Our university robotics group teaches courses and runs its own experiments on how people react to a machine with a human shape. We need a child-sized humanoid robot driven by servos, with legs, arms, hands and a moving face, which we will build ourselves and repair between classes.

It should stand, bend its knees and take slow steps on a classroom floor. It must raise its arms forward and sideways, close its fingers round light objects, turn and tilt its head, look about, blink and move its jaw. Students program it over USB and stand close to it. One press must therefore take the power from every moving joint, and it must not come back until somebody starts the robot again.

The robot works indoors, in dry rooms, under an overhead sling with two snap hooks on a spreader bar. The sling hangs slack in normal use and catches the robot when it falls. A head, hand, arm or leg must come off by itself with hand tools, so that one group can work on it at a bench. One person carries the robot from store to classroom. Our chargers are for two-cell lithium packs.

| Target or limit | Value |
|---|---|
| Number built | 30 a year |
| Height | 1,100 to 1,400 mm |
| Width, arms hanging | at most 600 mm |
| Mass with battery | at most 12 kg |
| Object held in each hand | 0.1 kg |
| Arm travel | 120° forward, 90° sideways |
| Supply, carried on board | 7.4 V |
| Running time at 60 W average | 0.5 h |
| Sling catch | 100 N upward at each of two points |
| Floor slope, standing | up to 5° |

## Design

**1. What the brief asks of the joints**

I budget 9 kg: 0.8 for head and neck, 2.6 for the trunk, and per side 0.8 for the arm, 0.3 for the hand and 1.7 for the leg. I check the legs at the 12 kg limit. Three cases decide the drives and the frame.

- *One foot.* About four fifths of the mass hangs some 0.1 m inside the standing hip: 9.7 kg × 9.81 × 0.1 = 9.5 N m.
- *Level arm with its object.* 0.8 kg at 0.20 m, 0.3 kg at 0.39 m and 0.1 kg at 0.43 m give 3.1 N m.
- *Sling.* 100 N at each of two points.

A hobby servo holds about a third of its stall torque for long. I use three sizes: large (9 N m stall, 3 lasting), standard (2.4 and 0.8) and micro (0.2 and 0.07). That makes ten large servos in the legs, thirteen standard in arms and neck, and sixteen micro in hands and face: 39 in all.

**2. Legs that lean before they lift**

Each leg has hip roll, hip pitch, knee, ankle pitch and ankle roll. An upright trunk on one foot would ask 9.5 N m of a hip that stalls at 9. Two servos on each hip roll would add mass and width. Instead the robot waddles. The other leg pushes off with its toe until the trunk leans about 15° over the standing foot, and only then does the toe leave the floor. At the mass I expect, I estimate 4 N m at the hip then, with peaks under 6, still to be tested. That is above the lasting 3, so one-foot stance is for seconds only. At 12 kg the same poses would peak near 6 × 12/9 = 8 N m, all that the servo gives on a spent battery, so they must then lean further.

The knee limits a crouch in the same way. Half of 12 kg is 59 N, and 3 N m / 59 N is 51 mm, so the 252 mm thigh may lean about 12° for long.

A leg hung on the horn alone would bend the servo's shaft. Each leg joint is therefore a fork, with the horn on one side and a 625 ball bearing on an M5 screw on the other. Four M3 screws on a 35 mm circle carry the stall torque in close holes: 9 / (4 × 0.0175) = 129 N each. The hip roll has eight.

With the centre of mass about 700 mm up, a 5° slope moves the load 61 mm. The sole pad reaches 154 mm in front of the ankle and 99 behind.

**3. Shoulders that a direct servo would stall**

A level arm's 3.1 N m stalls a standard servo. A large one would do, but weighs 165 g against about 60, and at the elbow the shoulder would have to lift it. I gear the standard servo instead, at 95% efficiency. Its 270° of travel limits the ratio at shoulder pitch and elbow, and the shoulder roll shares the elbow's gears.

| Joint | Teeth | Servo travel | Stall | Lasting |
|---|---|---|---|---|
| Shoulder pitch | 15 to 24 | 165° × 1.6 = 264° | 3.6 N m | 1.2 |
| Shoulder roll | 12 to 27 | 90° × 2.25 = 203° | 5.1 | 1.7 |
| Elbow | 12 to 27 | 110° × 2.25 = 248° | 5.1 | 1.7 |

A level forearm with hand and object asks about 1.2 N m, so the elbow can hold it for long. The shoulder cannot hold a level arm for long.

The gears are 7075 aluminium, module 1.5, hobbed and hard anodised. The pinion's outer end runs in a 688 bearing that floats in its seat, so the servo's shaft takes no end thrust. Because students stand close, a rim, open only toward the pinion, surrounds the arm wheel's teeth at 0.8 mm.

The shoulder pitch servo sits inside the chest. Outside it, 46 mm of servo on each side would take the width from 545 to 637 mm.

**4. Twisting joints that carry a hanging limb**

Arm twist, wrist and neck yaw turn directly. A 6805 bearing surrounds each hub. Its outer ring is shut in between cradle and cap, its inner ring between hub and a turned adapter. The bearing carries the limb and the spline only torque.

**5. Five servos for fourteen finger joints**

A servo at each joint would not fit: a micro case is 28.5 mm long along its shaft and a finger 17 mm wide. One nylon cord closes each digit over a pulley in the palm or thumb base, and an elastic along its back opens it. The cord sets only the sum of the bends, so a finger wraps what it holds. Lasting pull is 0.07 N m / 7.3 mm = 9.6 N. A sixth servo swings the thumb.

**6. A face on one deck**

Neck yaw, roll and pitch use standard servos. The pitch servo's lasting 0.8 N m holds a 0.8 kg head whose centre lies up to 100 mm off the axis. Four micro servos work eye pan, eye tilt, lids and jaw.

**7. Trunk, sling and power**

The brief needs no waist motion, so the chest frame stands on a bracket over the pelvis column, tied by an M8 cross rod. The neck mount carries two eyes. Beside each 12 mm hole the section is 2 × 8 × 9 = 144 mm², so 100 N gives 0.7 MPa, and the pull runs along the print's layers.

A 7.4 V, 5.5 Ah pack holds 40.7 Wh. A fifth stays in the pack to spare it, which leaves 32.6 Wh against 60 W × 0.5 h = 30 Wh; 5 Ah would leave only 29.6. The pack is bought in the 138 × 47 × 25 mm hard case that 5 Ah packs also have, and the chest's shelf and strap are made for that case. At stall the legs could draw 10 × 6 = 60 A. Arms and head could draw 42.7 A at 6 V, through a converter. A 100 A relay feeds both, and each servo has its own resettable fuse. The latching stop button drops the relay, which stays off until start is pressed. Three 16-channel boards command the servos, since two would give only 32 channels.

Looms run behind the limbs, with clips between the joints. The loops at neck, shoulder, elbow, wrist and hip are over 30 mm longer than those joints pull them.

**8. Making thirty a year**

There are 78 printed shapes. At thirty robots a year moulds for them make no sense, so all are printed from filament.

- *Frames: PETG.* Long pieces lie down, so that layers run along the limb. Hip forks, ankle cages and shoulder housings stand across their layers, and get seven perimeters and 45% fill.
- *Shells: PLA*, mostly 1.6 mm thick. The 252 mm wide chest is printed in halves and bonded.
- *Fits:* bearing seats are bored or reamed after printing, spigots milled, and horn holes drilled in a jig.
- *Other pieces:* turned 6061 horn adapters, laser-cut stainless retainers, acrylic window and rubber soles, and three etched boards.
- *Bought:* servos, horns, bearings, screws, pins, controller, battery, relay, converter and connectors.
- *Screws in metal* have a nylon patch or a lock nut, because liquid thread lock cracks the prints.

**9. Order of assembly**

1. Finish the bearing seats, press in the bearings and centre every servo.
2. Fit the hip roll servos to the pelvis beam; add waist bracket, chest frame, cross rod and neck mount.
3. Build each leg downward, with its loom and thigh shell, and hang it on its hip servo.
4. Build each arm with its hand, loom and forearm shells; each gear cover goes on after its pinion.
5. Stack the neck, then the head frame with eyes and jaw.
6. Fit battery and boards, and plug in the looms.
7. Close the upper arms, head and trunk, store zeros and limits, and test on the sling.

For service, a hand comes off with two screws, an arm with the four of its bearing block, a head with four horn screws and a pivot, and a leg with eight and a pivot. Covers, plugs and loom clips come off first.

**10. Check against the brief**

| Target | Verdict |
|---|---|
| 30 a year | Met for tooling, as no piece needs a mould; printer hours are still to be counted |
| Height | Met: 1,248 mm, within 1,100 to 1,400 |
| Width | Met: about 545 mm of 600 |
| Mass, 12 kg | To be tested: budget 9 kg, but the pieces may add up to about 10.3 |
| 0.1 kg in each hand | To be tested for grip; carried with elbows bent and low |
| Arm travel | Met in angle, 120° and 90°; passing level forward with the object, about an axis 14 mm farther off, takes 3.3 of the 3.6 N m at stall, so it is for moments only and to be tested. An arm that shares the overrun in mass would ask 3.7 N m and stall, so the raise stored in the controller bends the elbow to 90° before level; that draws hand and object in by 0.22 and 0.26 m and leaves 3.7 − 9.81 × (0.34 × 0.22 + 0.1 × 0.26) = 2.7 N m |
| 7.4 V | Met: two lithium cells of 3.7 V, as the chargers need |
| 0.5 h at 60 W | To be tested: with a fifth left in the pack to spare it, 7.4 × 5.5 × 0.8 = 32.6 Wh gives 0.54 h; a 5 Ah pack would give only 0.49 h |
| Sling, 100 N a point | Eyes met at 0.7 MPa, or about 3 with a fourfold rise at the hole, against some 40 for PETG along its layers; the path through screws, frame and waist to be tested |
| 5° slope | To be tested: the feet are long enough, and the ankle's pitch axis is 160 mm up, so the load lies (700 − 160) × sin 5° = 47 mm from it; at 12 kg an uncorrected stance asks 59 N × 47 mm = 2.8 N m of each ankle, just within its lasting 3 |
| Bent knees | Met for long up to a 12° thigh lean, by the sum in part 2 |
| Slow steps | To be tested |
| One-press stop | Met while the relay's contacts open; if they weld, the joints stay live, so a second relay in series is needed before release |
| Modules come off | Met |
| USB | Met: the socket faces an opening in the back cover's right side |
| Head and face | Met in travel: head turns ±70° and tilts ±25°, eyes ±25°, lids 50°, jaw 15° |
| One person carries it | Open: about 10.3 kg, but the limbs hang loose and the model has no handle or carrying strap yet; one must be added |

These weak spots remain:

- There are no brakes and no balance sensor. The robot steps by stored poses and sinks when power goes, so it always runs on the sling.
- The joints are unsealed, which suits dry rooms only.
- Stored limits, not stops, keep hands off the trunk and the open jaw off the neck in a nod. A student's program could pass them, and fixed stops would cost travel that other poses need, so before release these limits must move to a second controller that students cannot reprogram.
- Finger servos sit in deep pockets and have one screw each.

Before release I must try the stored raise on the sling.

design.py (build123d, millimetres) builds the pieces and their assembly, and ends with product, the parts list, where each made piece names the folder of its shop programs. Its other words: bodies: what moves as one, the first standing still; joins: how the copies of a body hold; joints: a tree, each at 0 in the pose drawn; stops: copies that meet at the end of a range; loops: pins that close a linkage; couples: gears, screws, belts and cables; followers: pushed along until they touch; cables: drawn only; order: each copy with the way it comes from, and how far; show: about six seconds of the product at work; yearly: how many are made in a year; spec: the ratings, loads, sizes and flows of such a product; drives: what moves each axis; tools: tool points with their payload; balances: it walks, flies, swims or balances. Part 1 of 5:

FILE: design.py
"""Printed servo humanoid with 39 hobby servos: white PLA shells over a black PETG frame, with aluminium gears at shoulders and elbows.

Its left is +x and its front -y. Trunk and head pieces are drawn at their height above the floor, limb pieces about the joint they hang from.
Rows of a shell are (z, x0, x1, y0, y1, fullness); corners of an outline are (u, v) or (u, v, radius), and a negative radius is a chamfer."""
import math
from bisect import bisect
from contextlib import contextmanager
from functools import cache
from itertools import accumulate
from typing import NamedTuple

from build123d import *


ADD, CUT, KEEP, HERE = Mode.ADD, Mode.SUBTRACT, Mode.INTERSECT, Location()
RIGHT, LEFT, FRONT, BACK, UP, DOWN = (-1, 0, 0), (1, 0, 0), (0, -1, 0), (0, 1, 0), (0, 0, 1), (0, 0, -1)
FAR = 300  # beyond any piece
LIE_DOWN, LIE_ACROSS = Rot(0, 90, 0), Rot(0, 0, 55)


def seat(origin, out, along):
    """A place whose z points out and whose x lies along."""
    return Plane(origin, x_dir=along, z_dir=out).location


def polar(r, angle):
    return r * math.cos(math.radians(angle)), r * math.sin(math.radians(angle))


def ring(r, count, first=45):
    return [polar(r, first + k * 360 / count) for k in range(count)]


def pairs(*points):
    """Each point and its twin across x = 0."""
    return [(s * p[0], *p[1:]) for p in points for s in (1, -1)]


def symmetric(half):
    """An outline from its half on the +x side."""
    return half + [(-c[0], *c[1:]) for c in half[::-1]]


class Screws(NamedTuple):
    """A set of like screws: their heads bear at points, face out, clamp grip and lie in counterbores sink deep; fitted ones have close holes, and carry torque in shear."""
    size: str
    points: list
    out: tuple
    grip: float
    sink: float = 0
    fitted: bool = False


class Servo(NamedTuple):
    """About the shaft, with z = 0 at the horn's face; the case runs from -near to far along x, its lugs bear at z = seat and its spline ends at z = tip.
    Its flat lead leaves the near end wall, low down, through a boot (wide, proud, high)."""
    near: float
    far: float
    width: float
    top: float
    seat: float
    bottom: float
    lug: float
    ear: float
    spline: float
    teeth: int
    tip: float
    holes: list
    screw: str
    boot: tuple


class Gears(NamedTuple):
    """Teeth of a pinion and its wheel, and the profile shift that the wheel gives to the pinion."""
    pinion: int
    wheel: int
    shift: float


class Row(NamedTuple):
    """Servo sockets side by side on a board, in the order of their loom: the row's middle, its pitch, and the v of its pulse header."""
    u: float
    v: float
    pitch: float
    header: float
    servos: list


class Idler(NamedTuple):
    """The far side of a fork: a ball bearing on a screw whose lock nut lies nut_depth behind the bearing's face."""
    bearing: str
    screw: str
    nut: str
    nut_depth: float


# ---------------------------------------------------------------- bought parts and fits
SCREWS = {  # thread: diameter, head across, head high, clearance hole, pilot hole (0: it goes into a tapped part)
    "2.2": (2.2, 4.2, 1.8, 2.5, 1.7), "2.9": (2.9, 5.5, 2.4, 3.3, 2.3), "3.9": (3.9, 7.4, 3.2, 4.4, 3.1),
    "M2": (2, 4, 1.6, 2.3, 0), "M3": (3, 5.6, 2.4, 3.4, 0), "M4": (4, 8, 3.1, 4.4, 0), "M5": (5, 9.5, 3.7, 5.4, 0)}
NUTS = {"M4": (4, 7, 3.2, 5), "M5": (5, 8, 4.7, 6.2), "M8": (8, 13, 6.8, 9.2)}  # ISO 10511: thread, flats, hexagon, height
BEARINGS = {"624": (4, 6.9, 13, 5), "625": (5, 8.5, 16, 5), "688": (8, 10.4, 16, 5), "6805": (25, 28.8, 37, 7)}  # bore, inner ring, outside, width
PRESS, SLIP, POCKET, PLAY, LEAD_IN, WALL = 0.04, 0.1, 0.3, 0.3, 0.4, 1.6
SLIDE, END_ROOM = 0.03, 0.5  # round a pinion's bearing, and between it and its seat's shoulder
LARGE = Servo(15, 50, 30, -10, -26, -58, 4, 10, 7.6, 18, -4, [(x, y) for x in (-20, 55) for y in (-8.5, 8.5)], "3.9x16", (7, 3, 6))
STANDARD = Servo(10, 30, 20, -5.5, -18.5, -46, 3, 7, 5.9, 25, -1, [(x, y) for x in (-14.5, 34.5) for y in (-5, 5)], "2.9x13", (4.6, 3, 5))
MICRO = Servo(6, 17, 12, -4.5, -14.5, -33, 2.5, 4.5, 4.8, 20, -1, [(-8.5, 0), (19.5, 0)], "2.2x8", (5, 1.5, 2.6))
SUNK_MICRO = MICRO._replace(holes=MICRO.holes[1:])  # in a deep pocket the lead's slot runs under its near lug; the cord presses that lug down, and the far lug's screw takes the pull
SHELF = 6  # under the lugs of a micro servo
BOOT_Z, PLUG_WAY = 5, 10.5  # the boot's height over the case's bottom, and a window that passes the servo's plug, 7.9 x 2.7
LARGE_BAND = (-47, -26)  # the aluminium middle case
LARGE_HORN, LARGE_OUTER, LARGE_INNER = (42, 4), ring(17.5, 4), ring(10.5, 4)
DISC_HORN, DISC_HOLES = (20, 3), ring(7, 4)  # 25-tooth disc horn, four M3 on a 14 circle
CRANK, CRANK_HOLES = 15, [(10, 0), (15, 0)]
HORN_SCREW, ARM_SCREW, ARM_SCREW_ROOM = Screws("M3x8", [(0, 0, -2.5)], UP, 1.5, 3), Screws("M2x5", [(0, 0, 0)], UP, 1), (2.4, 2)
LEG_IDLER, HIP_IDLER, NECK_IDLER = Idler("625", "M5x16", "M5", 4.5), Idler("625", "M5x35", "M5", 23.5), Idler("624", "M4x14", "M4", 3.5)  # the servo's bottom backs each nut
LEG_HORN_SCREWS = Screws("M3x12", [(*p, 8) for p in LARGE_OUTER], UP, 8, 12, True)
HIP_HORN_SCREWS = Screws("M3x16", [(*p, 12) for p in LARGE_OUTER + LARGE_INNER], UP, 12, 3, True)
NECK_HORN_SCREWS = Screws("M3x8", [(*p, 5) for p in DISC_HOLES], UP, 5, 4, True)
HORN_STOP = (3, 50)  # a rim on each fork that meets its horn's edge: how wide, and degrees to each side

# ---------------------------------------------------------------- legs
HIP = (84, 0, 663)  # each axis from the one before
HIP_PITCH, KNEE, ANKLE_PITCH, ANKLE_ROLL = (4, 0, -67), (4, 0, -252), (0, 0, -184), (20, 0, -88)
SOLE = -(HIP[2] + HIP_PITCH[2] + KNEE[2] + ANKLE_PITCH[2] + ANKLE_ROLL[2])
LEG_SPAN, HIP_SPAN, FORK_GAP, FORK_ARM, FORK_R, FORK_DEPTH = 71.5, 90, 2, 13, 22, 13  # horn face to bearing face
HIP_HORN_Y, HIP_HORN_X, SHIN_HORN_X, ANKLE_HORN_Y = -42, -60, -36.5, -28
HIP_ROLL_SERVO = seat((0, HIP_HORN_Y, 0), FRONT, RIGHT)
HIP_PITCH_SERVO = seat((HIP_HORN_X, 0, 0), RIGHT, BACK)
KNEE_SERVO = seat((SHIN_HORN_X, 0, 0), RIGHT, DOWN)
ANKLE_PITCH_SERVO = seat((SHIN_HORN_X, 0, 0), RIGHT, UP)
ANKLE_ROLL_SERVO = seat((0, ANKLE_HORN_Y, 0), FRONT, RIGHT)
HIP_PLATE = [(-27, -50, 4), (27, -50, 4), (27, 52, 6), (-27, 52, 20)]
HIP_DIMPLE, ANKLE_BOSS = (24, 12, 2.5), (34, 20, 3)  # a recess at the hip plate's outer edge: its x, across and deep; a ring round the ankle's bearing: outside, inside and high
HIP_GUARD = [(20, -43), (50, -43), (53, -36, 3), (34, -24, 3), (27, -38), (20, -38)]
HIP_FORK_BASE, KNEE_FORK_BASE, KNEE_ARM = (-66, -42), (-214, -190), 24
THIGH_SCREWS = Screws("3.9x25", [(x, y, HIP_FORK_BASE[0] + 10) for x in (-42, 20) for y in (-6.5, 6.5)], UP, 10, 15)
THIGH_POCKETS = [((-35, 13), (-92, -72)), ((-20, 17), (-113, -97)), ((-20, 17), (-146, -127)), ((-20, 17), (-207, -160)), ((-48, -26), (-207, -187)), ((23, 42), (-207, -187)),
                 ((-54, -39), (-230, -213))]
THIGH = [(-266, -40, 66, -54, 44, 2.3), (-250, -42, 69, -57, 46, 2.3), (-170, -53, 71, -59, 48, 2.4), (-110, -59, 72, -58, 48, 2.5), (-74, -61, 72, -56, 48, 2.6)]
THIGH_SHELL_SCREW = Screws("3.9x25", [(-11, -FORK_DEPTH - 12, -153)], FRONT, 12, 40)
THIGH_SIDE_SCREW = Screws("3.9x25", [(36, 4, -120)], LEFT, 12, 45)
SHIN_BAR, SHIN_DEPTH, SHIN_HOLES = (-10.5, 10.5), (-15, 21), (-70, -114)
ANKLE_BASE, PAD = (-65, -41), 2
FOOT_PLAN = [(-53, -134), (-43, -152), (-12, -157), (24, -151), (50, -135), (57, -105), (56, -55), (50, 0), (41, 42), (19, 86), (-7, 102), (-30, 86), (-41, 38), (-44, -10), (-47, -62), (-53, -106)]
FOOT_RISE = [(0, 1), (0.45, -1), (0.75, 1), (0.93, 6), (1, 13)]  # share of the height, and inset
FOOT_TOE, FOOT_HEEL, INSTEP, FOOT_RIBS = 19, 34, 22, range(-123, 80, 28)
FOOT_HOLLOW = [(7, 3.3), (4, 7)]  # wall and roof, in two steps

# ---------------------------------------------------------------- trunk
PELVIS = [(628, -78, 78, -70, 70, 5), (690, -94, 94, -73, 70, 5.5), (730, -98, 98, -74, 70, 6), (761, -97, 97, -73, 70, 6)]
PELVIS_FRONT = [(31, 634), (47, 678, 30), (58, 691, 20), (86, 705, 30), (100, 724), (100, 765)]
PELVIS_BACK = [PELVIS_FRONT[0], (63, 668, 20), (74, 725, 8), (100, 725), (100, 765)]
PELVIS_SCREWS = Screws("3.9x19", pairs((14.5, -60, 747), (38.5, -60, 729)), FRONT, 8, 20)
PELVIS_SEAM, REAR_PELVIS_SCREWS = -8, Screws("3.9x19", pairs((35, 35.5, 739)), BACK, 8, 40)
WAIST_Z, WAIST_TONGUE, WAIST_WIDE, WAIST_DEEP, WAIST_SPAN = 782, (48, -22, 20, 790), 56, (-30, 25), (757, 796)
WAIST_SCREWS = Screws("3.9x19", pairs((25, -30, 780), (22, -30, 764), (39, -30, 767)), FRONT, 8)
WAIST_ROD, WAIST_LEG, WASHER = (8, 185), 78, (8.4, 16, 1.6)
CHEST = [(794, -86, 86, -53, 54, 3), (800, -93, 93, -56, 57, 3), (812, -106, 106, -62, 63, 3), (838, -121, 121, -69, 70, 3), (885, -126, 126, -74, 74, 3), (940, -126, 126, -74, 74, 3.2),
         (975, -124, 124, -71, 70, 3.2), (992, -119, 119, -64, 64, 3.2), (1005, -108, 108, -46, 56, 3), (1015, -86, 86, -22, 46, 2.8), (1023, -42, 42, 2, 32, 2.4)]
CHEST_SEAM, SEAM_GAP, NECK_HOLE, ARM_HOLE = 8, 0.2, 64, 58
CHEST_LINE = (-28, 0.6, 0.4, 974)  # a seam across the shoulders: its y, how wide and deep, and the height at which it ends
CHEST_RIDGE = [(37.5, 797), (43, 846), (55, 892), (82, 931), (104, 947), (119, 955)]
WINDOW, WINDOW_OPENING, WINDOW_RIM, WINDOW_AT = (100, 3), 87, 110, Pos(0, -71.5, 937) * Rot(87, 0, 0)
WELL = 11  # the wide wells of the screws in chest and pelvis
CHEST_SCREWS = Screws("3.9x19", pairs((51, -42, 990), (64, -42, 973)), FRONT, 8, 40)
FRAME_Y, FRAME_TOP, FRAME_WIDE, FRAME_BASE = (23, 29), 968, 118, 806
SHOULDER_Z, SHOULDER_BEARINGS, PITCH_SERVO_X = 940, (94, 120), 86
BLOCK_SCREWS = Screws("3.9x19", [(x, FRAME_Y[1], z) for x in (100, 113) for z in (906, 961)], BACK, 6)
NECK_MOUNT_SCREWS = Screws("3.9x19", pairs((32, FRAME_Y[1], 961), (62, FRAME_Y[1], 961)), BACK, 6)
TRAY_Y, BOARD_Y = 32, 36
TRAY_WINDOWS = [((-64, -6), (832, 878)), ((6, 64), (832, 878)), ((19, 61), (892, 952)), ((-53, -15), (894, 940)), ((-68, -24), (948, 975))]
TRAY_SCREWS = Screws("2.9x9.5", pairs((69, TRAY_Y + 0.5, 814), (84, TRAY_Y + 0.5, 943)), BACK, 3.5)
COVER_SCREWS = Screws("3.9x19", pairs((86, 50, 872), (48, 50, 986)), BACK, 6, 30)
POWER_BOARD, POWER_AT, POWER_HOLES = (156, 68, 1.6), (0, 853), [(u, v) for u in (-72, 0, 72) for v in (-29.5, 29.5)]  # places on a board are (u, v) from its middle
LEG_BOARD, LEG_AT, LEG_HOLES, LEG_BOARD_Y, LEG_CORNER = (134, 52, 1.6), (0, 704), pairs((41, 21), (52, -22)), 31.5, 8
START_BOARD, START_AT, START_HOLES = (66, 32, 1.6), (-46, 962), pairs((29, 12), (29, -12))
ARM_LOOM, HEAD_LOOM, LEG_LOOM = ["micro"] * 6 + ["standard"] * 5, ["micro"] * 4 + ["standard"] * 3, ["large"] * 5
ROWS = {"left arm": Row(-38, 18, 6.8, 30, ARM_LOOM), "right arm": Row(38, 18, -6.8, 30, ARM_LOOM), "head": Row(38, -18, -6.8, -30, HEAD_LOOM),
        "left leg": Row(-33, -10, -13, -22, LEG_LOOM), "right leg": Row(33, -10, 13, -22, LEG_LOOM)}
MATED = {"micro": 8, "standard": 9.8, "large": 16.5}  # height with the plug in: JST PH, XH and VH
XT60_PITCH, XT60_AXIS, XT60_MOUTH, XT60_MATED = 7.2, 4.2, 16.5, 30  # XT60PW, lying: its axis over the board, and from its pins to its mouth and to the end of the plug's sleeves
POWER_INLET, LEG_INLET, INLET_NOTCH = (-22, 0, 180), (0, LEG_BOARD[1] / 2 - XT60_MOUTH, 0), 24  # place of the pins, and turn from facing up
START_PLUGS = {"supply": (-19.5, -11.5, 2.5, 2), "panel": (-8, -11.5, 2.5, 4), "controller": (15, -11.5, 2.5, 5), "coil": (-18, 11.5, 2, 2)}  # place, pitch and pins
HATCHES, HATCH_Z, SLOT = [(-60, -37), (-12, 31), (38, 60)], 815, ((-6, 8), (895, 924))  # for the leads, through frame and tray
CONTROLLER, CONTROLLER_AT, CONTROLLER_HOLES = (68.6, 53.3, 1.6), (-40, 915), [(-20.3, -24.1), (-19, 24.1), (31.8, -19), (31.8, 8.9)]  # Uno pattern
PWM, PWM_AT, PWM_HOLES = (62, 25, 1.6), [(40, z) for z in (901, 929, 957)], [(x, y) for x in (-28, 28) for y in (-9.5, 9.5)]
BATTERY, BATTERY_Y, BATTERY_ROOM = (138, 25, 47), -30, 0.5
CONVERTER, RELAY, FUSE_BOX, MODULES_Z = (62, 26, 44), (30, 28, 30), (34, 22, 44), 864
CONVERTER_AT, RELAY_AT, FUSE_BOX_AT = (seat((x, FRAME_Y[0], MODULES_Z), FRONT, LEFT) for x in (36, -52, -16))
XT90, SOCKET_EAR = (10.8, 20.7, 21, 11), 8  # across, long, high, and from pin to pin
SOCKET_AT, SOCKET_SCREWS = seat((-14, 48, 773.5), LEFT, BACK), Screws("2.9x9.5", [(0, y, 3) for y in (-16, 16)], UP, 3)  # XT90E, in the open behind the waist
FRAME_WINDOWS = [((12, 62), (845, 883)), ((-63, -6), (853, 875))]
HANGING_EYE, EYE_RING, EYE_THICK = (NECK_MOUNT_SCREWS.points[2][0], 998), (12, 28), 9  # for the snap hooks of a sling on a spreader bar, right over two screws: place, hole and outside
GUSSET_WINDOW = [(-10, 814, 4), (-10, 841, 6), (15, 871, 4), (15, 814, 4)]
START_BUTTON_AT, STOP_AT, ROCKER_AT, PANEL_Y, ROCKER = (-18, 960), (-43, 960), (-68, 960), 90, (12.9, 19.2)
START_DEEP, STOP_DEEP, ROCKER_DEEP = 22, 26, 17.1  # behind the panel

# ---------------------------------------------------------------- arms
MODULE, BACKLASH = 1.5, 0.3
PITCH_GEARS, ARM_GEARS = Gears(15, 24, 0.2), Gears(12, 27, 0.3)  # as much as a 270 degree servo allows: shoulder pitch takes 264 of them, roll 203 and the elbow 248
CENTRES = MODULE * (PITCH_GEARS.pinion + PITCH_GEARS.wheel) / 2
PINION_Z, PINION_FACE, WHEEL_FACE, GEAR_SEAT = -4, (0, 7), (1, 6), 8  # along the servo's shaft; the seats of both gears' bearings begin at GEAR_SEAT
PINION_SEAT = GEAR_SEAT - END_ROOM
PINION_END = PINION_SEAT + BEARINGS["688"][3]
PINION_SCREW = (3, 20, 10, 1)  # thread and length; its washer head, across and thick
PINION_HUB, JOURNAL, WHEEL_SQUARE, WHEEL_CIRCLE, EDGE = 12, 8.005, 11, 8.5, 0.3  # the journal is k5 for a 688 bearing
SHOULDER, ARM_TWIST, ELBOW, WRIST = (188, 0, 926), (1, 0, -109), (0, 20, -65), (-10, 0, -131)
COVER_Y, GEAR_ARM_Y, HOUSING_BACK, LUG_Y = (-39, -33), (-31, -21), (21.5, 30), (31, 38)
PINION_AT = polar(CENTRES, 135)
ARM_PHASE = 90 + 135 * ARM_GEARS.wheel / ARM_GEARS.pinion  # turns the pinion into mesh
GEAR_SERVO = seat((PINION_AT[0], GEAR_ARM_Y[1] + PINION_Z, PINION_AT[1]), FRONT, (-1, 0, -1))
PITCH_SERVO = seat((PITCH_SERVO_X, 0, SHOULDER_Z - CENTRES), LEFT, FRONT)
HOUSING = [(-58, 21), (-24, 55, 3), (-6, 37), (13, 38, -5), (13, 21), (2, 21), (-40, -19, 3), (-58, -1)]
HOUSING_WALL = [(-58, 21), (-24, 55, 3), (-16, 47), (-16, 43), (-48, 11)]
GEAR_COVER = [(-61, 23, 3), (-24, 57, 4), (-8, 38, 3), (8, 42, 7), (19, 27, 7), (15, 0, 8), (4, -16, 10), (-22, -19, 4)]
GEAR_COVER_SCREWS = Screws("3.9x16", [(-23, COVER_Y[0], 46), (-47, COVER_Y[0], 22), (6.5, COVER_Y[0], 30)], FRONT, 6)
RETAINER, RETAINER_HOLE, RETAINER_AT = ([(-21.5, -4.5, 3), (0, -12.5, 20), (21.5, -4.5, 3), (21.5, 4.5, 3), (0, 12.5, 20), (-21.5, 4.5, 3)], 1.5), 14, seat((0, COVER_Y[1], 0), BACK, (1, 0, 1))
RETAINER_SCREWS = Screws("M3x6", [(x, 0, -4.5) for x in (-17, 17)], DOWN, 4.5, 2)
GEAR_GUARDS = [[(-46, 8.5), (-44, 11), (-19, -9.5), (-21, -12)], [(-15.5, 41), (-4, 34), (-2, 22), (-4.5, 22), (-6.2, 32.5), (-17, 39)]]  # from the housing's wall to the shroud
SHROUD, SHROUD_HEIGHT = (22.1, 24.1), 6.5  # a closed rim round the wheel's teeth, 0.8 from their tips, under which the gear arm passes
GEAR_ARM, GEAR_ARM_STEP, LIMB_TOP = [(-13, 13, 12), (-15, -56, 4), (11, -56, 4), (13, 13, 12)], -SHROUD[1] - 1, -27
GEAR_ARM_SCREWS = Screws("3.9x16", [(-8, -27.5, -33), (-8, -27.5, -49), (4, -27.5, -49)], FRONT, 6.5, 5)
SPIGOT_Z = SHOULDER_Z - SHOULDER[2]
WHEEL_SCREWS = Screws("2.9x19", [(*p, WHEEL_FACE[0]) for p in ring(WHEEL_CIRCLE, 4, 0)], DOWN, GEAR_SEAT - WHEEL_FACE[0])
ARM_WHEEL_SCREWS = Screws("M3x10", [(*p, PINION_Z) for p in ring(WHEEL_CIRCLE, 4)], DOWN, WHEEL_FACE[0] - PINION_Z)
CAP, CAP_CORNER, CAP_Z, HUB_Z = 46, -4, (1.5, 8.5, 10.25), 11  # twist joint: the cap's foot, its lip over the bearing and its face, and the hub's flange
CAP_FLOAT, ADAPTER_Z, ADAPTER_PILOT = 3.7, (-1.5, CAP_Z[0], 3), BEARINGS["6805"][0] - SLIP / 2  # the cap's screw holes; the horn adapter's skirt, shoulder and top
CAP_SCREWS = Screws("2.9x13", [(x, y, 6) for x in (-17.5, 17.5) for y in (-17.5, 17.5)], UP, 6 - CAP_Z[0], 5)
HUB_SCREWS = Screws("M3x12", [(*p, 9) for p in DISC_HOLES], UP, 9, 40)
TWIST_SERVO, WRIST_SERVO = seat((0, 0, 0), DOWN, LEFT), seat((0, 0, 0), DOWN, RIGHT)
FLAP_HINGE, FLAP_RISE, FLAP_LUG, FLAP_REST = (-53, 0, 43), 19, 28, 10.8
FLAP = [(-4, 36, 9), (14, 42, 14), (40, 44, 18), (60, 38, 16), (73, 22, 10)]  # along the flap: half width, crown
OUTER_SHELL = [(-116, 28, 46, 46, 75, 18), (-22, 25, 48, 48, 78, 20), (28, 23, 52, 48, 72, 24)]  # z, open edge, cheek's end, half depth, crown, its half width
OUTER_SHELL_SCREWS = [Screws("2.9x16", [(39, s * 31, z) for z in (-34, -72)], (0, s, 0), 8, 20) for s in (-1, 1)]
FRONT_PLATE = [(-11, -112, 2), (17, -112, 2), (19, -60), (16, 12, 1), (-17, -22, 3), (-16, -65)]
FRONT_PLATE_SCREWS = Screws("2.9x16", [(5, -39, -34), (7, -39, -74)], FRONT, 8, 15)
INNER_PLATE = [(-22, -112, 3), (22, -112, 3), (29, -45, 10), (20, -22, 5), (-20, -22, 5), (-29, -45, 10)]
INNER_PLATE_SCREWS = Screws("2.9x13", [(-37, -12, -44), (-37, 12, -44), (-37, 0, -70)], RIGHT, 3, 15)
FOREARM_FRONT = [(-134, -40, 22, -30, 37, 3.4), (-80, -44, 27, -34, 42, 3.2), (-28, -44, 28, -36, 44, 3.2)]
FOREARM_BACK = [(-133, -57, 30, -29, 29, 3.6), (-96, -61, 30, -33, 32, 3.8), (-50, -67, 30, -39, 34, 3.4), (4, -78, 30, -48, 37, 3.2)]
FOREARM_EDGES = [(60, -16), (-2, -16), (-2, 60), (60, 60)], [(-4, -60), (-4, 0), (-22, 0), (-22, 60), (-90, 60), (-90, -60)]  # what each shell covers, seen along the arm
FOREARM_TOP = [(-90, 1), (-70, 1, 10), (-3.5, -41), (-3.5, -20), (60, -20), (60, -150), (-90, -150)]  # seen along the elbow's axis: the back shell rises to a point
FOREARM_WINDOW = [(-2, -33, 6), (23, -33, 6), (23, -54, 8), (10, -77, 5), (-11, -77, 5), (-11, -56, 4), (-2, -54, 4)]  # through the spine, to spare the shoulder
FOREARM_FRONT_SCREWS = Screws("2.9x13", [(18, -6, -41), (18, 8, -102)], LEFT, 5, 15)
FOREARM_HOLES, ARM_HOLES, THUMB_HOLE = [(-51, -18), (-51, -64)], [(-26, -41), (-26, -50)], (-22, -46)
FOREARM_BACK_SCREWS = Screws("2.9x13", [(-54, -17, -62), (-54, -17, -96)], RIGHT, 3, 25)

# ---------------------------------------------------------------- hands
FINGERS, FINGER_X, KNUCKLE_Y, KNUCKLE_Z = ("index", "middle", "ring", "little"), (-29.25, -9.75, 9.75, 29.25), -12, -130
FINGER_WIDE, FINGER_R, TONGUE, CORD_Y, CHANNEL = 17, 7, 8, 4.5, 2
PHALANX, MIDDLE, TIP, THUMB_TIP, MOUTH = 42, 26, 24, 34, FINGER_R + 1  # a cord leaves its channel at MOUTH from a joint
FINGER_BEND, HEEL = 80, (4.5, FINGER_R + 0.5)  # each joint's range; a heel behind each fork stops the next segment when it is straight
FINGER_PIN, KNUCKLE_PIN = (2, 16), (3, 76)
PULLEY_R, PULLEY_Z = 7.3, (-4, 1)
FINGER_CURL, THUMB_CURL = (80, 80, 40), (60, 30)  # how far each joint has bent when the empty hand is shut, and the tips lie on the palm
PALM_Y, PALM_TOP, GUIDE_Z = (-19, -0.5), 20.5, (-110, -107)
FINGER_SERVOS = [seat((x, PALM_Y[1] - MICRO.seat, -95), BACK, UP) for x in FINGER_X]
WEBS, LEAD_CHANNEL = (-19.5, 19.5), (3.8, 7.5, (-78, -66))  # its width, its room for the turn, and its window
PALM_PLAN = [(-26, -4.3), (26, -4.3), (38.5, -70), (38.5, -122.5), (-38.5, -122.5), (-38.5, -70)]
PALM_COVER = [(-21, -21, 3), (29, -21, 3), (38.5, -70), (38.5, -110, 3), (-38.5, -110, 3), (-38.5, -68, 3), (-21, -68)]
PALM_COVER_SCREWS = Screws("2.9x9.5", [(22, 22.5, -32), (-16, 22.5, -60), (30, 22.5, -64)], BACK, 2)
HAND_BACK = [(-2, 29, 13, -24, -14), (-74, 42, 17, -33, -21), (-104, 42, 17, -29, -21), (-123, 41, 20, -25, -22)]  # z, half width, crown's half width, crown, shoulder
HAND_OUTLINE = [(45, 5), (45, -108), (32, -122.5, 14)]
HAND_WINDOWS = [[(-13, -70), (13, -70), (13, -77), (-13, -77)], [(17.5, -68), (31, -62), (33, -82), (17.5, -79)], [(-17.5, -68), (-31, -62), (-33, -82), (-17.5, -79)], [(-23, -7), (-6, -7), (-13, -12)]]
HAND_BACK_SCREWS = Screws("2.9x9.5", [(2, -15.5, -44), (14, -15.5, -58)], BACK, 3.5, 16)
WRIST_TONGUE = (20, -9, 10, -18)
WRIST_SCREWS = Screws("2.9x16", pairs((14.5, -2, -11)), BACK, 7, 13)
THUMB_AXIS, THUMB_JOINT, THUMB_BACK = (-31, 11, -20), (-51, 0, -77), -35
SWING_SERVO, CURL_SERVO = seat((0, 0, 0), UP, LEFT), seat((-25, 1.5, -51), BACK, UP)
THUMB_WEDGE = [(-2, 12, 1.5), (-13, -54), (-13, -63, 2), (-47, -63, 2), (-47, -46, 3), (-9, 13, 1.5)]
THUMB_SCREWS = Screws("M2x6", [(-x, y, 4) for x, y in CRANK_HOLES], UP, 4, 4)
THUMB_LUG, THUMB_RIB, THUMB_PIN = (-40, -35.5), (-46, -40.4), (3, 10)

# ---------------------------------------------------------------- neck and head
NECK_YAW, NECK_ROLL, NECK_PITCH, NECK_SPAN, NECK_ARM, NECK_R = (0, 0, 992), (0, 0, 1053.5), (0, -5, 1092), 55.5, 7, 13
NECK_HORN, NECK_FRONT = 26, 34  # horn faces of the pitch and the roll servo
YAW_SCREWS = HUB_SCREWS._replace(points=[(*p, HUB_SCREWS.grip) for p in DISC_HOLES[1:]], sink=75)
YAW_SERVO = seat(NECK_YAW, UP, FRONT)
NECK_ROLL_SERVO = seat((0, -NECK_FRONT, NECK_ROLL[2]), FRONT, DOWN)
YAW_HORN = YAW_SERVO * Rot(0, 0, -45)
NECK_PITCH_SERVO = seat((NECK_HORN, *NECK_PITCH[1:]), LEFT, BACK)
HEAD = [(1043, -9, 9, -71, -55, 2), (1047, -26, 26, -78, -39, 2), (1060, -49, 49, -83, -4, 2.1), (1078, -62.5, 62.5, -85, 34, 2.2), (1103, -67.5, 67.5, -86, 64, 2.3), (1130, -69, 69, -86, 82, 2.4),
        (1162, -69.5, 69.5, -86, 92, 2.5), (1195, -69.5, 69.5, -83, 90, 2.5), (1216, -66, 66, -70, 82, 2.4), (1232, -50, 50, -47, 70, 2.2), (1243, -28, 28, -16, 52, 2), (1248, -6, 6, 15, 29, 2)]
NOSE = [(1098, 0, 9), (1103, 3, 10), (1108, 14, 10.5), (1114, 20, 11), (1122, 18, 10), (1135, 12, 8.5), (1150, 5, 7.5), (1165, 2, 9), (1182, 0, 12)]  # z, height, half width
SOCKETS = [(29, 1153, 19, 12, -4.5)]  # swells of the face: x, z, half width, half height, rise
FEATURES = [(13.5, 1114, 6, 7, 7), (27, 1172, 22, 7, 2.5), (42, 1126, 16, 15, 3), (9, 1090, 17, 5, 4.5), (7, 1078.5, 16, 4.5, 4), (0, 1069, 20, 4, -0.5), (0, 1057, 20, 9, 1.5)]
HEAD_WALL, MASK_SEAM, LIP_Z, LIP_GAP = 2, -24, 1084.5, 0.5
EYE, EYE_X, EYE_R, LID_R, LID_ANGLES = (0, -55, 1153), 31, 15, (15.6, 17), (33, 100)
EYE_OPENING = [(15, -2.5), (22, 6), (32, 9.5), (41, 6.5), (46.5, 1), (41, -5.5), (31, -8), (21, -6.5)]
EAR, EAR_X, EAR_R, EAR_OPENING, EAR_FLUTES = (26, 1171), (62, 68, 89), 41, 56, 20
EAR_SCREWS = Screws("2.9x13", [(*p, 7) for p in ring(34, 3, 90)], UP, 7, 16)
CROWN_SCREWS = Screws("2.9x13", pairs((54, -29, 1215), (34, -29, 1226), (54, -29, 1108)), FRONT, 5, 60)
DECK, OUTRIGGER_Y, OUTRIGGER_X = (1123, 1127), (33, 45), 57
SKULL_SCREWS = [Screws("2.9x13", [(s * (OUTRIGGER_X + 5), 39, 1135)], (s, 0, 0), 4.9, 8) for s in (1, -1)] + [Screws("2.9x13", [(0, 73, 1135)], BACK, 4, 20)]
JAW, JAW_X, JAW_ARM, JAW_SLOPE, JAW_WAY = (0, 10, 1140), 41, 6.5, 230, (0, -1, -0.6)
JAW_SERVO = seat((JAW_X, *JAW[1:]), LEFT, BACK)
JAW_SCREWS = Screws("M2x6", [(*p, 4) for p in CRANK_HOLES], UP, 4, 4)
CHIN_SCREWS = Screws("2.9x13", pairs((45, -55, 1078)), FRONT, 5, 30)
EYE_AXLE, EYE_PIN, EYE_LEVER, LINK, CARRIER_BAR = (3, 26), (2, 20), (-11, -4.3), 2.5, (18, 23.5)
LINK_PLAY, LINK_HOLE = 0.125, 3.25
BUSH, BUSH_FLANGE = (2.3, 3, LINK + 2 * LINK_PLAY), (5, 0.25)  # a brass eyelet: bore, outside and length; flange across and thick
BUSH_GRIP = BUSH[2] + BUSH_FLANGE[1]
PAN_AT, TILT_PIN, TILT_LINK, LID_LINK, LID_CRANK = (18, 2 * CRANK, EYE_LEVER[0]), (-38, 20.75, 0), 28, 80, 55
LID_PIN, LID_PAD = (3, *polar(20, 65)), 55
PAN_SERVO = seat(PAN_AT, DOWN, LEFT)
TILT_SERVO = seat((TILT_PIN[0], TILT_PIN[1] + CRANK, TILT_LINK), RIGHT, BACK)
LID_SERVO = seat((LID_PIN[0], LID_PIN[1] + LID_LINK - polar(CRANK, LID_CRANK)[0], LID_PIN[2] - polar(CRANK, LID_CRANK)[1]), LEFT, BACK)
LID_SEAT = Rot(90 - LID_PAD, 0, 0)
LID_SCREWS = Screws("2.2x9.5", [(0, y, 17) for y in (-3, 3)], UP, 3)
KNURL = (3, SLIP + PRESS)  # long, and over the shank at half its depth; its crests stand 0.3 over, and bite into one ear only, so that a punch drives the pin out again
PINS = {"Finger pin": (*FINGER_PIN, 0), "Thumb pin": (KNUCKLE_PIN[0], FINGER_PIN[1], 0), "Thumb pivot": (*THUMB_PIN, 0), "Knuckle pin": (*KNUCKLE_PIN, 0), "Flap pin": (3, 2 * FLAP_LUG + 12, 7),
        "Eye axle": (*EYE_AXLE, 6), "Eye pin": (*EYE_PIN, 0)}  # diameter, length, and where the knurl begins

# ---------------------------------------------------------------- clips for the looms
# A lead has three cores of 1.6, and the spiral wrap adds 1.6. So wrapped, a loom is across: shin (2 leads) 6.4, thigh (3) 7.4, pelvis (4) 8.0, head (6) 9.4, forearm (7) 10.0,
# upper arm (9) 11.1 and chest (10) 11.5. A second turn of wrap fills what its clip leaves.
SMALL_LOOM, MEDIUM_LOOM, LARGE_LOOM, CLIP_STRAP, CLIP_REACH = 6.4, 9.5, 12.7, (9.5, 1.2), 5.3
CLIP_SCREW = Screws("2.9x9.5", [(0, 0, 2 * CLIP_STRAP[1])], UP, 2 * CLIP_STRAP[1])
SHIN_CLIP, THIGH_CLIP = seat((-4, SHIN_DEPTH[1], -116), BACK, LEFT), seat((-4, FORK_DEPTH, -153), BACK, LEFT)
PELVIS_CLIP, HEAD_CLIP = seat((74, 46, 716), BACK, DOWN), seat((-7.5, TRAY_Y, 952), BACK, LEFT)
LUG_CLIP, CHEST_CLIP = seat((-6, LUG_Y[1], -42), BACK, RIGHT), seat((106, FRAME_Y[1], 931), BACK, DOWN)

POSE = {"left": dict(hip_pitch=1.1, shoulder_pitch=8, shoulder_roll=5, arm_twist=41, elbow=38, wrist=15, fingers=44, thumb_swing=8, thumb=23),
        "right": dict(hip_pitch=-1.1, shoulder_pitch=8, shoulder_roll=1, arm_twist=38, elbow=38, wrist=26, fingers=44, thumb_swing=14, thumb=24)}


# ================================================================ features
def rounded_outline(corners, lift):
    """A face through corners, each rounded to its radius; lift sets (u, v) in space."""
    points, arcs = [Vector(*lift(*c[:2])) for c in corners], []
    for k, (p, corner) in enumerate(zip(points, corners)):
        a, b = (points[k - 1] - p).normalized(), (points[(k + 1) % len(points)] - p).normalized()
        r, half = corner[2] if len(corner) > 2 else 0, math.radians(a.get_angle(b)) / 2
        back = r / math.tan(half) if r > 0 else -r
        arcs.append((p + a * back, p + (a + b).normalized() * (r / math.sin(half) - r) if r > 0 else None, p + b * back))
    edges = []
    for (start, middle, end), after in zip(arcs, arcs[1:] + arcs[:1]):
        if middle is not None:
            edges.append(Edge.make_three_point_arc(start, middle, end))
        elif start != end:
            edges.append(Edge.make_line(start, end))
        if (after[0] - end).length > 1e-6:
            edges.append(Edge.make_line(end, after[0]))
    return Face(Wire(edges))


def lifted(axis, w):
    return {"x": lambda u, v: (w, u, v), "y": lambda u, v: (u, w, v), "z": lambda u, v: (u, v, w)}[axis]


def plate(axis, span, corners, mode=ADD, at=HERE):
    """An outline extruded over span along axis; its corners are (y, z) on x, (x, z) on y and (x, y) on z."""
    way = Vector(*lifted(axis, span[1] - span[0])(0, 0))
    extrude(at * rounded_outline(corners, lifted(axis, span[0])), way.length, dir=(at * Pos(way)).position - at.position, mode=mode)


def block(xs, ys, zs, mode=ADD, r=0, along="z", at=HERE):
    """A box whose edges along one axis are rounded."""
    span, us, vs = {"x": (xs, ys, zs), "y": (ys, xs, zs), "z": (zs, xs, ys)}[along]
    plate(along, span, [(us[i], vs[k], r) for i, k in ((0, 0), (1, 0), (1, 1), (0, 1))], mode, at)


def rods(axis, span, d, centres=((0, 0),), mode=ADD, at=HERE):
    """Round bosses or holes over span along axis."""
    low, high = sorted(span)
    add([at * Solid.make_cylinder(d / 2, high - low, Plane(lifted(axis, low)(*c), z_dir=lifted(axis, 1)(0, 0))) for c in centres], mode=mode)


def turned(profile, mode=ADD, at=HERE):
    """Corners (r, z) revolved about z."""
    revolve(at * rounded_outline(profile, lifted("y", 0)), Axis.Z.located(at), mode=mode)


def both(half):
    return -half, half


def star(count, outer, inner):
    return [polar(inner if k % 2 else outer, k * 180 / count) for k in range(2 * count)]


def screw_places(screws):
    return [Plane(p, z_dir=screws.out).location for p in screws.points]


def screw_holes(screws, at=HERE):
    """Counterbore, clearance hole and pilot hole: cut alike from the piece that is held and the one that holds."""
    thread, length = screws.size.split("x")
    d, head, _, clear, pilot = SCREWS[thread]
    clear = d + SLIP if screws.fitted else clear
    top = [(0, screws.sink), (head / 2 + 0.4, screws.sink), (head / 2 + 0.4, 0), (clear / 2, 0)] if screws.sink else [(0, 0.5), (clear / 2, 0.5)]
    tip = [(pilot / 2, -screws.grip), (pilot / 2, -float(length) - 1), (0, -float(length) - 1)] if pilot else [(0, -screws.grip)]
    tool = Solid.revolve(rounded_outline([*top, (clear / 2, -screws.grip), *tip], lifted("y", 0)), 360, Axis.Z)
    add([at * place * tool for place in screw_places(screws)], mode=CUT)


def bosses(screws, d, mode=ADD, reach=None, at=HERE):
    """Posts round screws, from the face that they clamp outward."""
    add([at * place * Pos(0, 0, -screws.grip) * Solid.make_cylinder(d / 2, reach or screws.grip + screws.sink) for place in screw_places(screws)], mode=mode)


def posts(screws, d, length, mode=ADD, at=HERE):
    """Posts that take screws, from the face that they clamp inward."""
    add([at * place * Pos(0, 0, -screws.grip - length) * Solid.make_cylinder(d / 2, length) for place in screw_places(screws)], mode=mode)


def lug_screws(servo):
    return Screws(servo.screw, [(*p, servo.seat + servo.lug) for p in servo.holes], UP, servo.lug)


def cradle(servo, at, floor, wall=4, r=-3):
    """The block that a servo lies in, from its lugs down to floor."""
    block((-servo.near - servo.ear - 2, servo.far + servo.ear + 2), both(servo.width / 2 + wall), (floor, servo.seat), r=r, at=at)


def floor_pocket(at, floor, end=LARGE.far + 7):
    """Lightens a large cradle's floor, beside the idler's nut."""
    block((11, end), both(12), (floor, LARGE.bottom - 4), CUT, r=5, at=at)


def case_pocket(servo, at, above=0.0):
    """Room for the case, for its lugs on their way in, and for their screws."""
    half = servo.width / 2 + POCKET
    outline = lambda e: [(-servo.near - e, -servo.width / 2 - e), (servo.far + e, -servo.width / 2 - e), (servo.far + e, servo.width / 2 + e), (-servo.near - e, servo.width / 2 + e)]
    add(at * facets([(servo.bottom - 0.5, outline(POCKET)), (servo.seat - LEAD_IN, outline(POCKET)), (servo.seat, outline(POCKET + LEAD_IN))]), mode=CUT)
    block((-servo.near - POCKET, servo.far + POCKET), both(half), (servo.seat, servo.seat + 1), CUT, at=at)
    if above:
        block((-servo.near - servo.ear - 1, servo.far + servo.ear + 1), both(half), (servo.seat, servo.seat + above), CUT, at=at)
    screw_holes(lug_screws(servo), at)


def servo_pocket(servo, at, above=0.0, lead="end"):
    """With a slot for the boot on its way in, and a window for the lead and its plug: through the "floor", the "end" or a side, 1 or -1."""
    wide, proud, _ = servo.boot
    bay, zs = (-servo.near - 2 * proud - 0.5, 1 - servo.near), (servo.bottom - 0.5, servo.bottom - 0.5 + PLUG_WAY)
    case_pocket(servo, at, above)
    block((-servo.near - proud - 2, 0), both(wide / 2 + POCKET), (zs[0], servo.seat + 1), CUT, at=at)
    if lead == "floor":
        block(bay, both(PLUG_WAY / 2), (servo.bottom - 14, zs[1]), CUT, r=2, at=at)
    elif lead == "end":
        block((-servo.near - servo.ear - 3, bay[1]), both(wide / 2 + POCKET), zs, CUT, r=1.5, along="x", at=at)
    else:
        block(bay, (-lead * wide / 2, lead * (servo.width / 2 + POCKET + 14)), zs, CUT, r=1.5, along="y", at=at)


def open_shelf(at, way):
    """A micro servo slides into this from way, so that its lead stays behind the shelf and both lugs have their screws."""
    side = math.copysign(1, Plane(at).y_dir.dot(Vector(way)))
    case_pocket(MICRO, at)
    block((-MICRO.near - POCKET - LEAD_IN, MICRO.far + POCKET + LEAD_IN), (side * (MICRO.width / 2 - 1), side * MICRO.width), (MICRO.seat - SHELF - 1, MICRO.seat + 1), CUT, at=at)


def nut_trap(idler, at, depth):
    """Hole and hexagon for an idler's screw and nut; at: the bearing's face, with z toward the nut."""
    rods("z", (-1, depth), SCREWS[idler.nut][3], mode=CUT, at=at)
    plate("z", (idler.nut_depth, depth), ring((NUTS[idler.nut][1] + POCKET) / math.sqrt(3), 6, 0), CUT, at)


def idler_post(idler, at, depth, gap=FORK_GAP):
    """A boss that meets the bearing's inner ring only, and the nut's trap behind it."""
    r = BEARINGS[idler.bearing][1] / 2
    turned([(0, 0), (r + 0.1, 0, -0.3), (r + 0.1, gap + 0.5), (0, gap + 0.5)], at=at)
    nut_trap(idler, at, depth)


def seat_bore(name):
    """A pinion's bearing floats, so that the servo's shaft takes no thrust from it; the others are pressed in."""
    return BEARINGS[name][2] + (SLIDE if name == "688" else -PRESS)


def bearing_seat(name, at, through):
    """A seat from z = 0 down, with a lead-in, and a shoulder for the outer ring."""
    _, _, outside, width = BEARINGS[name]
    r, lip = seat_bore(name) / 2, outside / 2 - 1.5
    turned([(0, 0), (r + LEAD_IN, 0), (r, -LEAD_IN), (r, -width), (lip, -width), (lip, -through), (0, -through)], CUT, at)


def idler_bore(idler, at, through=FORK_ARM):
    """Reamed right through, from z = 0 down: the horn places the fork, and this bearing floats. Its screw keeps it in."""
    r = (BEARINGS[idler.bearing][2] - PRESS) / 2
    turned([(0, 0), (r + LEAD_IN, 0), (r, -LEAD_IN), (r, -through), (0, -through)], CUT, at)


def horn_holes(screws, at, centre=7):
    screw_holes(screws, at)
    rods("z", (-1, screws.grip + screws.sink), centre, mode=CUT, at=at)


def arm_screw_groove(at):
    """Lets a piece slide over the head of a micro horn's screw, along x."""
    r, deep = ARM_SCREW_ROOM
    block((-r, 20), both(r), (0, deep), CUT, r=r - 0.1, at=at)


def horn_stop(at, horn, root=1):
    """The fork slides on until this rim meets the horn's edge, which centres it; at: the horn's face, with x toward the yoke."""
    (d, thick), (wide, spread) = horn, HORN_STOP
    r0, r1, at = (d + SLIP) / 2, d / 2 + wide, at * Rot(0, 0, -spread)
    rim = [(r0 - 2, root), (r0 - 2, 0), (r0, 0), (r0, 1 - thick, -LEAD_IN), (r1, 1 - thick), (r1, root)]
    revolve(at * rounded_outline(rim, lifted("y", 0)), Axis.Z.located(at), 2 * spread)


def horn_boss(at):
    """The face that bears on a large horn, with a lead-in for sliding the fork on."""
    r = LARGE_HORN[0] / 2
    turned([(0, 0), (r - 0.5, 0, -0.8), (r - 0.5, FORK_GAP), (0, FORK_GAP)], at=at)
    horn_stop(at, LARGE_HORN, FORK_GAP + 1)


def fork_arms(horn_x, span, bottom, inner=FORK_ARM):
    """Two arms with round ends about the x axis, which run to z = bottom; one takes the horn and the other the bearing."""
    way = math.copysign(1, bottom)
    side = [(-FORK_DEPTH, bottom), (FORK_DEPTH, bottom), (FORK_R, way * 8, 20), (FORK_R, -way * FORK_R, FORK_R - 2), (-FORK_R, -way * FORK_R, FORK_R - 2), (-FORK_R, way * 8, 20)]
    plate("x", (horn_x - FORK_GAP - inner, horn_x - FORK_GAP), side)
    plate("x", (horn_x + span, horn_x + span + FORK_ARM - 1), side)
    horn_boss(seat((horn_x, 0, 0), RIGHT, (0, 0, way)))


def fork_base(horn_x, span, zs, inner=FORK_ARM, corner=18):
    """The yoke under two arms, from zs[0] to zs[1], where they begin: round outside and filleted inside."""
    x0, x1, x2, x3, way = horn_x - FORK_GAP - inner, horn_x - FORK_GAP, horn_x + span, horn_x + span + FORK_ARM - 1, math.copysign(1, zs[1] - zs[0])
    top = zs[1] + way * 6
    plate("y", both(FORK_DEPTH), [(x0, top), (x0, zs[0], corner), (x3, zs[0], corner), (x3, top), (x2, top), (x2, zs[1], 5), (x1, zs[1], 5), (x1, top)])
    return top


def fork_seats(servo_at, span, screws=LEG_HORN_SCREWS):
    horn_holes(screws, servo_at)
    idler_bore(LEG_IDLER, servo_at * Pos(0, 0, -span))


def twist_cradle(at, floor, sides=both(CAP / 2)):
    """A servo's cradle, with two cheeks for the bearing cap."""
    block((-CAP / 2, STANDARD.far + 11), sides, (floor, STANDARD.seat), r=CAP_CORNER, at=at)
    block(both(CAP / 2), both(CAP / 2), (STANDARD.seat - 3, CAP_Z[0]), r=CAP_CORNER, at=at)


def twist_pocket(at, lead):
    """Two arcs are left, on which the bearing's outer ring rests."""
    servo_pocket(STANDARD, at, CAP_Z[0] - STANDARD.seat, lead)
    block((-CAP / 2, CAP / 2), both(STANDARD.width / 2 + 0.5), (STANDARD.seat, CAP_Z[0]), CUT, at=at)
    rods("z", (STANDARD.seat, CAP_Z[0]), BEARINGS["6805"][2] - 3, mode=CUT, at=at)
    screw_holes(CAP_SCREWS, at)


def twist_hub(at):
    """A spigot for the 6805 bearing, which reaches the horn adapter."""
    r, shoulder, end = (BEARINGS["6805"][0] + PRESS) / 2, BEARINGS["6805"][1] / 2, ADAPTER_Z[2]
    turned([(0, end), (r - 0.6, end), (r, end + 0.6), (r, CAP_Z[1]), (shoulder, CAP_Z[1]), (shoulder, HUB_Z + 0.5), (0, HUB_Z + 0.5)], at=at)


def involute_teeth(teeth, shift, span):
    """A spur wheel of 20 degrees over span, with a tooth on x."""
    pitch, pressure = MODULE * teeth / 2, math.radians(20)
    base, root, tip = pitch * math.cos(pressure), pitch - MODULE * (1.25 - shift), pitch + MODULE * (1 + shift)
    involute = lambda a: math.tan(a) - a
    thick = MODULE * (math.pi / 2 + 2 * shift * math.tan(pressure)) - BACKLASH / 2
    half = lambda r: math.degrees(thick / 2 / pitch + involute(pressure) - involute(math.acos(min(base / r, 1))))
    foot, edges = root + 0.3 * MODULE, []
    for k in range(teeth):
        at = lambda r, angle: Vector(*polar(r, k * 360 / teeth + angle), span[0])
        for s in (-1, 1):
            edges.append(Edge.make_spline([at(r, s * half(r)) for r in (foot + (tip - foot) * n / 4 for n in range(5))]))
        edges.append(Edge.make_three_point_arc(at(tip, -half(tip)), at(tip, 0), at(tip, half(tip))))
        edges.append(Edge.make_three_point_arc(at(foot, half(foot)), at(root, 180 / teeth), at(foot, 360 / teeth - half(foot))))
    extrude(Face(Wire(edges)), span[1] - span[0], dir=UP)

# ================================================================ shells
def curve_through(rows, along):
    """Row values at any place along, on curves that pass through the rows and never overshoot them."""
    steps = [b - a for a, b in zip(along, along[1:])]
    rates = [[(v - u) / h for u, v in zip(a, b)] for a, b, h in zip(rows, rows[1:], steps)]
    slopes = [rates[0], *([2 * p * q / (p + q) if p * q > 0 else 0 for p, q in zip(a, b)] for a, b in zip(rates, rates[1:])), rates[-1]]

    def row(s):
        k = min(max(bisect(along, s) - 1, 0), len(steps) - 1)
        t, h = (s - along[k]) / steps[k], steps[k]
        return [(1 + 2 * t) * (1 - t) ** 2 * a + t * (1 - t) ** 2 * h * p + t * t * (3 - 2 * t) * b + t * t * (t - 1) * h * q for a, b, p, q in zip(rows[k], rows[k + 1], slopes[k], slopes[k + 1])]
    return row


def even(rows, count):
    along = [0, *accumulate(math.hypot(b[0] - a[0], max(abs(v - u) for u, v in zip(a[1:5], b[1:5]))) for a, b in zip(rows, rows[1:]))]
    row = curve_through(rows, along)
    return [row(along[-1] * k / (count - 1)) for k in range(count)]


def inside(rows, wall, open_ends):
    """The rows of the room inside a wall; it runs 1 past an open end."""
    out = []
    for k, r in enumerate(rows):
        a, b = rows[max(k - 1, 0)], rows[min(k + 1, len(rows) - 1)]
        leans = [math.atan2((b[i] - a[i]) * (1 if i % 2 else -1), b[0] - a[0]) for i in range(1, 5)]
        drop = wall * math.sin(sum(leans) / 4)
        out.append([r[0] - drop, *(r[i] + (wall - drop * math.sin(t)) / math.cos(t) * (1 if i % 2 else -1) for i, t in zip(range(1, 5), leans)), r[5]])
    for end, way in ((0, -1), (-1, 1)):
        if open_ends[end]:
            out[end][0] = rows[end][0] + way
    return out


def section(z, x0, x1, y0, y1, n, relief=None, count=12):
    """A front and a back spline at height z; n: 2 an ellipse, 6 nearly square. relief(x, z) lifts the front, and crowds its points to the middle."""
    x, y, edges = (x0 + x1) / 2, (y0 + y1) / 2, []
    for depth, lift, spans in ((y0 - y, relief, count), (y1 - y, None, 12)):
        turns = [k * math.pi / 400 for k in range(401)]
        fine = [(x + (x1 - x) * math.copysign(abs(math.cos(t)) ** (2 / n), math.cos(t)), y + depth * abs(math.sin(t)) ** (2 / n) * (0 < k < 400)) for k, t in enumerate(turns)]
        run = [0, *accumulate(math.dist(a, b) for a, b in zip(fine, fine[1:]))]
        crowd, points = 0.55 * bool(lift), [fine[0]]
        for k in range(1, spans):
            u = 2 * k / spans - 1
            s = run[-1] * (1 + (1 - crowd) * u + crowd * u ** 3) / 2
            i = bisect(run, s) - 1
            px, py = (a + (b - a) * (s - run[i]) / (run[i + 1] - run[i]) for a, b in zip(fine[i], fine[i + 1]))
            points.append((px, py - (lift(px, z) * min(1, 2 * (py - y) / depth) if lift else 0)))
        ways = [Vector(0, math.copysign(run[-1] / spans * (1 + 2 * crowd), depth) * way, 0) for way in (1, -1)]
        edges.append(Edge.make_spline([(*p, z) for p in [*points, fine[-1]]], ways, parameters=list(range(spans + 1)), scale=False))
    return Wire(edges)


def body(rows, wall=0.0, open_ends=(True, True), steps=12, relief=None, count=12):
    """A smooth solid through rows, or with a wall the room inside it."""
    rows = even(rows, steps)
    return Solid.make_loft([section(*r, relief, count) for r in (inside(rows, wall, open_ends) if wall else rows)])


def front_of(rows, x, z):
    """The y of a shell's front."""
    _, x0, x1, y0, y1, n = curve_through(rows, [r[0] for r in rows])(z)
    return (y0 + y1) / 2 - (y1 - y0) / 2 * (1 - abs((2 * x - x0 - x1) / (x1 - x0)) ** n) ** (1 / n)


def facets(sections):
    """A solid with flat or ruled sides through outlines (z, corners)."""
    return Solid.make_loft([rounded_outline(corners, lifted("z", z)).outer_wire() for z, corners in sections], ruled=True)


def laid(part, turn):
    """A long piece is kept with its length along or across the printer's bed."""
    with BuildPart() as lying:
        add(turn * part)
    return lying.part


def mirrored(part):
    with BuildPart() as twin:
        add(part)
        mirror(about=Plane.XZ, mode=Mode.REPLACE)
    return twin.part


# ================================================================ bought parts
def make_screw(size):
    """Pan head with a cross recess: ISO 7045, or thread-forming."""
    thread, length = size.split("x")
    (d, head, high, _, pilot), length = SCREWS[thread], float(length)
    tip = [(0.1 * d, -length), (d / 2, 0.8 * d - length)] if pilot else [(0.38 * d, -length), (d / 2, 0.12 * d - length)]
    with BuildPart() as screw:
        turned([(0, -length), *tip, (d / 2, 0), (head / 2, 0), (head / 2, 0.45 * high), (0.42 * head, 0.8 * high), (0.29 * head, high), (0, high)])
        for axis in "xy":
            plate(axis, both(0.06 * head), [(-0.25 * head, high), (-0.08 * head, 0.35 * high), (0.08 * head, 0.35 * high), (0.25 * head, high)], CUT)
    return screw.part


def make_pinion_screw():
    """Its washer head covers the pinion's journal and the inner ring of its bearing."""
    d, length, across, thick = PINION_SCREW
    with BuildPart() as screw:
        add(Pos(0, 0, thick) * make_screw(f"M{d}x{length + thick}"))
        turned([(0, 0), (across / 2, 0), (across / 2, thick, -0.4), (0, thick)])
    return screw.part


def make_lock_nut(size):
    d, flats, hexagon, high = NUTS[size]
    with BuildPart() as nut:
        plate("z", (0, hexagon), ring(flats / math.sqrt(3), 6, 0))
        turned([(0, hexagon), (0.47 * flats, hexagon), (0.4 * flats, high), (0, high)])
        rods("z", (0, high), d, mode=CUT)
    return nut.part


def make_washer():
    with BuildPart() as washer:
        rods("z", (0, WASHER[2]), WASHER[1])
        rods("z", (0, WASHER[2]), WASHER[0], mode=CUT)
    return washer.part


def make_link_bush():
    bore, d, length = BUSH
    with BuildPart() as bush:
        turned([(bore / 2, -BUSH_GRIP), (d / 2, -BUSH_GRIP), (d / 2, length - BUSH_GRIP), (BUSH_FLANGE[0] / 2, length - BUSH_GRIP), (BUSH_FLANGE[0] / 2, 0), (bore / 2, 0)])
    return bush.part


def make_pin(d, length, knurl):
    """A hinge pin for plastics, with a short straight knurl."""
    r, edge, (long, over) = d / 2, 0.1 * d, KNURL
    band = [(r, knurl + 0.4), (r + over / 2, knurl + 0.6), (r + over / 2, knurl + long), (r, knurl + long + 0.2)]
    with BuildPart() as pin:
        turned([(0, 0), (r, 0, -edge), *band, (r, length, -edge), (0, length)])
    return pin.part


def make_threaded_rod():
    with BuildPart() as rod:
        rods("z", (-WAIST_ROD[1], 0), WAIST_ROD[0])
    return rod.part


def make_inner_ring(name):
    bore, inner, _, width = BEARINGS[name]
    with BuildPart() as race:
        turned([(bore / 2, 0), (inner / 2, 0), (inner / 2, width), (bore / 2, width)])
    return race.part


def make_outer_ring(name):
    """With its balls and sunk shields."""
    _, inner, outside, width = BEARINGS[name]
    r0, r1, r2 = inner / 2 + 0.1, outside / 2 - 1.3, outside / 2
    with BuildPart() as race:
        turned([(r0, 0.3), (r1, 0.3), (r1, 0), (r2, 0), (r2, width), (r1, width), (r1, width - 0.3), (r0, width - 0.3)])
    return race.part


def make_servo_case(servo, banded=False):
    """Case with lugs, gear tower and boot; a banded one leaves room for its aluminium middle case."""
    xs, ys, shoulder = (-servo.near, servo.far), both(servo.width / 2), servo.top - (4 if servo is MICRO else 2)
    with BuildPart() as case:
        block(xs, ys, (servo.bottom, shoulder), r=servo.width / 15)
        block((xs[0] - servo.ear, xs[1] + servo.ear), both(servo.width / 2 - 0.5), (servo.seat, servo.seat + servo.lug), r=1.5)
        rods("z", (shoulder, servo.top), min(servo.width - 1, 22))
        rods("z", (shoulder, servo.top - 0.5), servo.width / 2, [(servo.width / 2 - 0.5, 0)])
        rods("z", (servo.seat, servo.top), SCREWS[servo.screw[:3]][3], servo.holes, CUT)
        rods("z", (servo.top - 8, servo.top), servo.spline + 0.06, mode=CUT)
        wide, proud, high = servo.boot
        block((xs[0] - proud, xs[0]), both(wide / 2), (servo.bottom + BOOT_Z - high / 2, servo.bottom + BOOT_Z + high / 2), r=1, along="x")
        if banded:
            add(make_servo_band(), mode=CUT)
    return case.part


@cache
def make_servo_band():
    with BuildPart(mode=Mode.PRIVATE) as band:
        block((-LARGE.near, LARGE.far), both(LARGE.width / 2), LARGE_BAND, r=LARGE.width / 15)
        block((2 - LARGE.near, LARGE.far - 2), both(LARGE.width / 2 - 2), LARGE_BAND, CUT)
    return band.part


def make_large_horn():
    """An aluminium disc on the large servo's spline, with two rings of tapped holes."""
    d, thick = LARGE_HORN
    with BuildPart() as horn:
        turned([(0, LARGE.top + 0.5), (6, LARGE.top + 0.5), (6, -thick), (d / 2, -thick), (d / 2, 0), (0, 0)])
        plate("z", (LARGE.top, LARGE.tip), spline(LARGE), CUT)
        rods("z", (-thick, 0), 3, LARGE_OUTER + LARGE_INNER, CUT)
        screw_holes(HORN_SCREW)
    return horn.part


def make_disc_horn():
    """A standard servo's output shaft with the aluminium disc horn that is sold on it."""
    servo, (d, thick) = STANDARD, DISC_HORN
    with BuildPart() as horn:
        turned([(0, servo.top - 8), (servo.spline / 2, servo.top - 8), (servo.spline / 2, servo.top + 0.5), (0.75 * servo.spline, servo.top + 0.5), (0.75 * servo.spline, -thick),
                (d / 2, -thick), (d / 2, 0), (3, 0), (3, -1.5), (0, -1.5)])
        rods("z", (-thick, 0), 3, DISC_HOLES, CUT)
    return horn.part
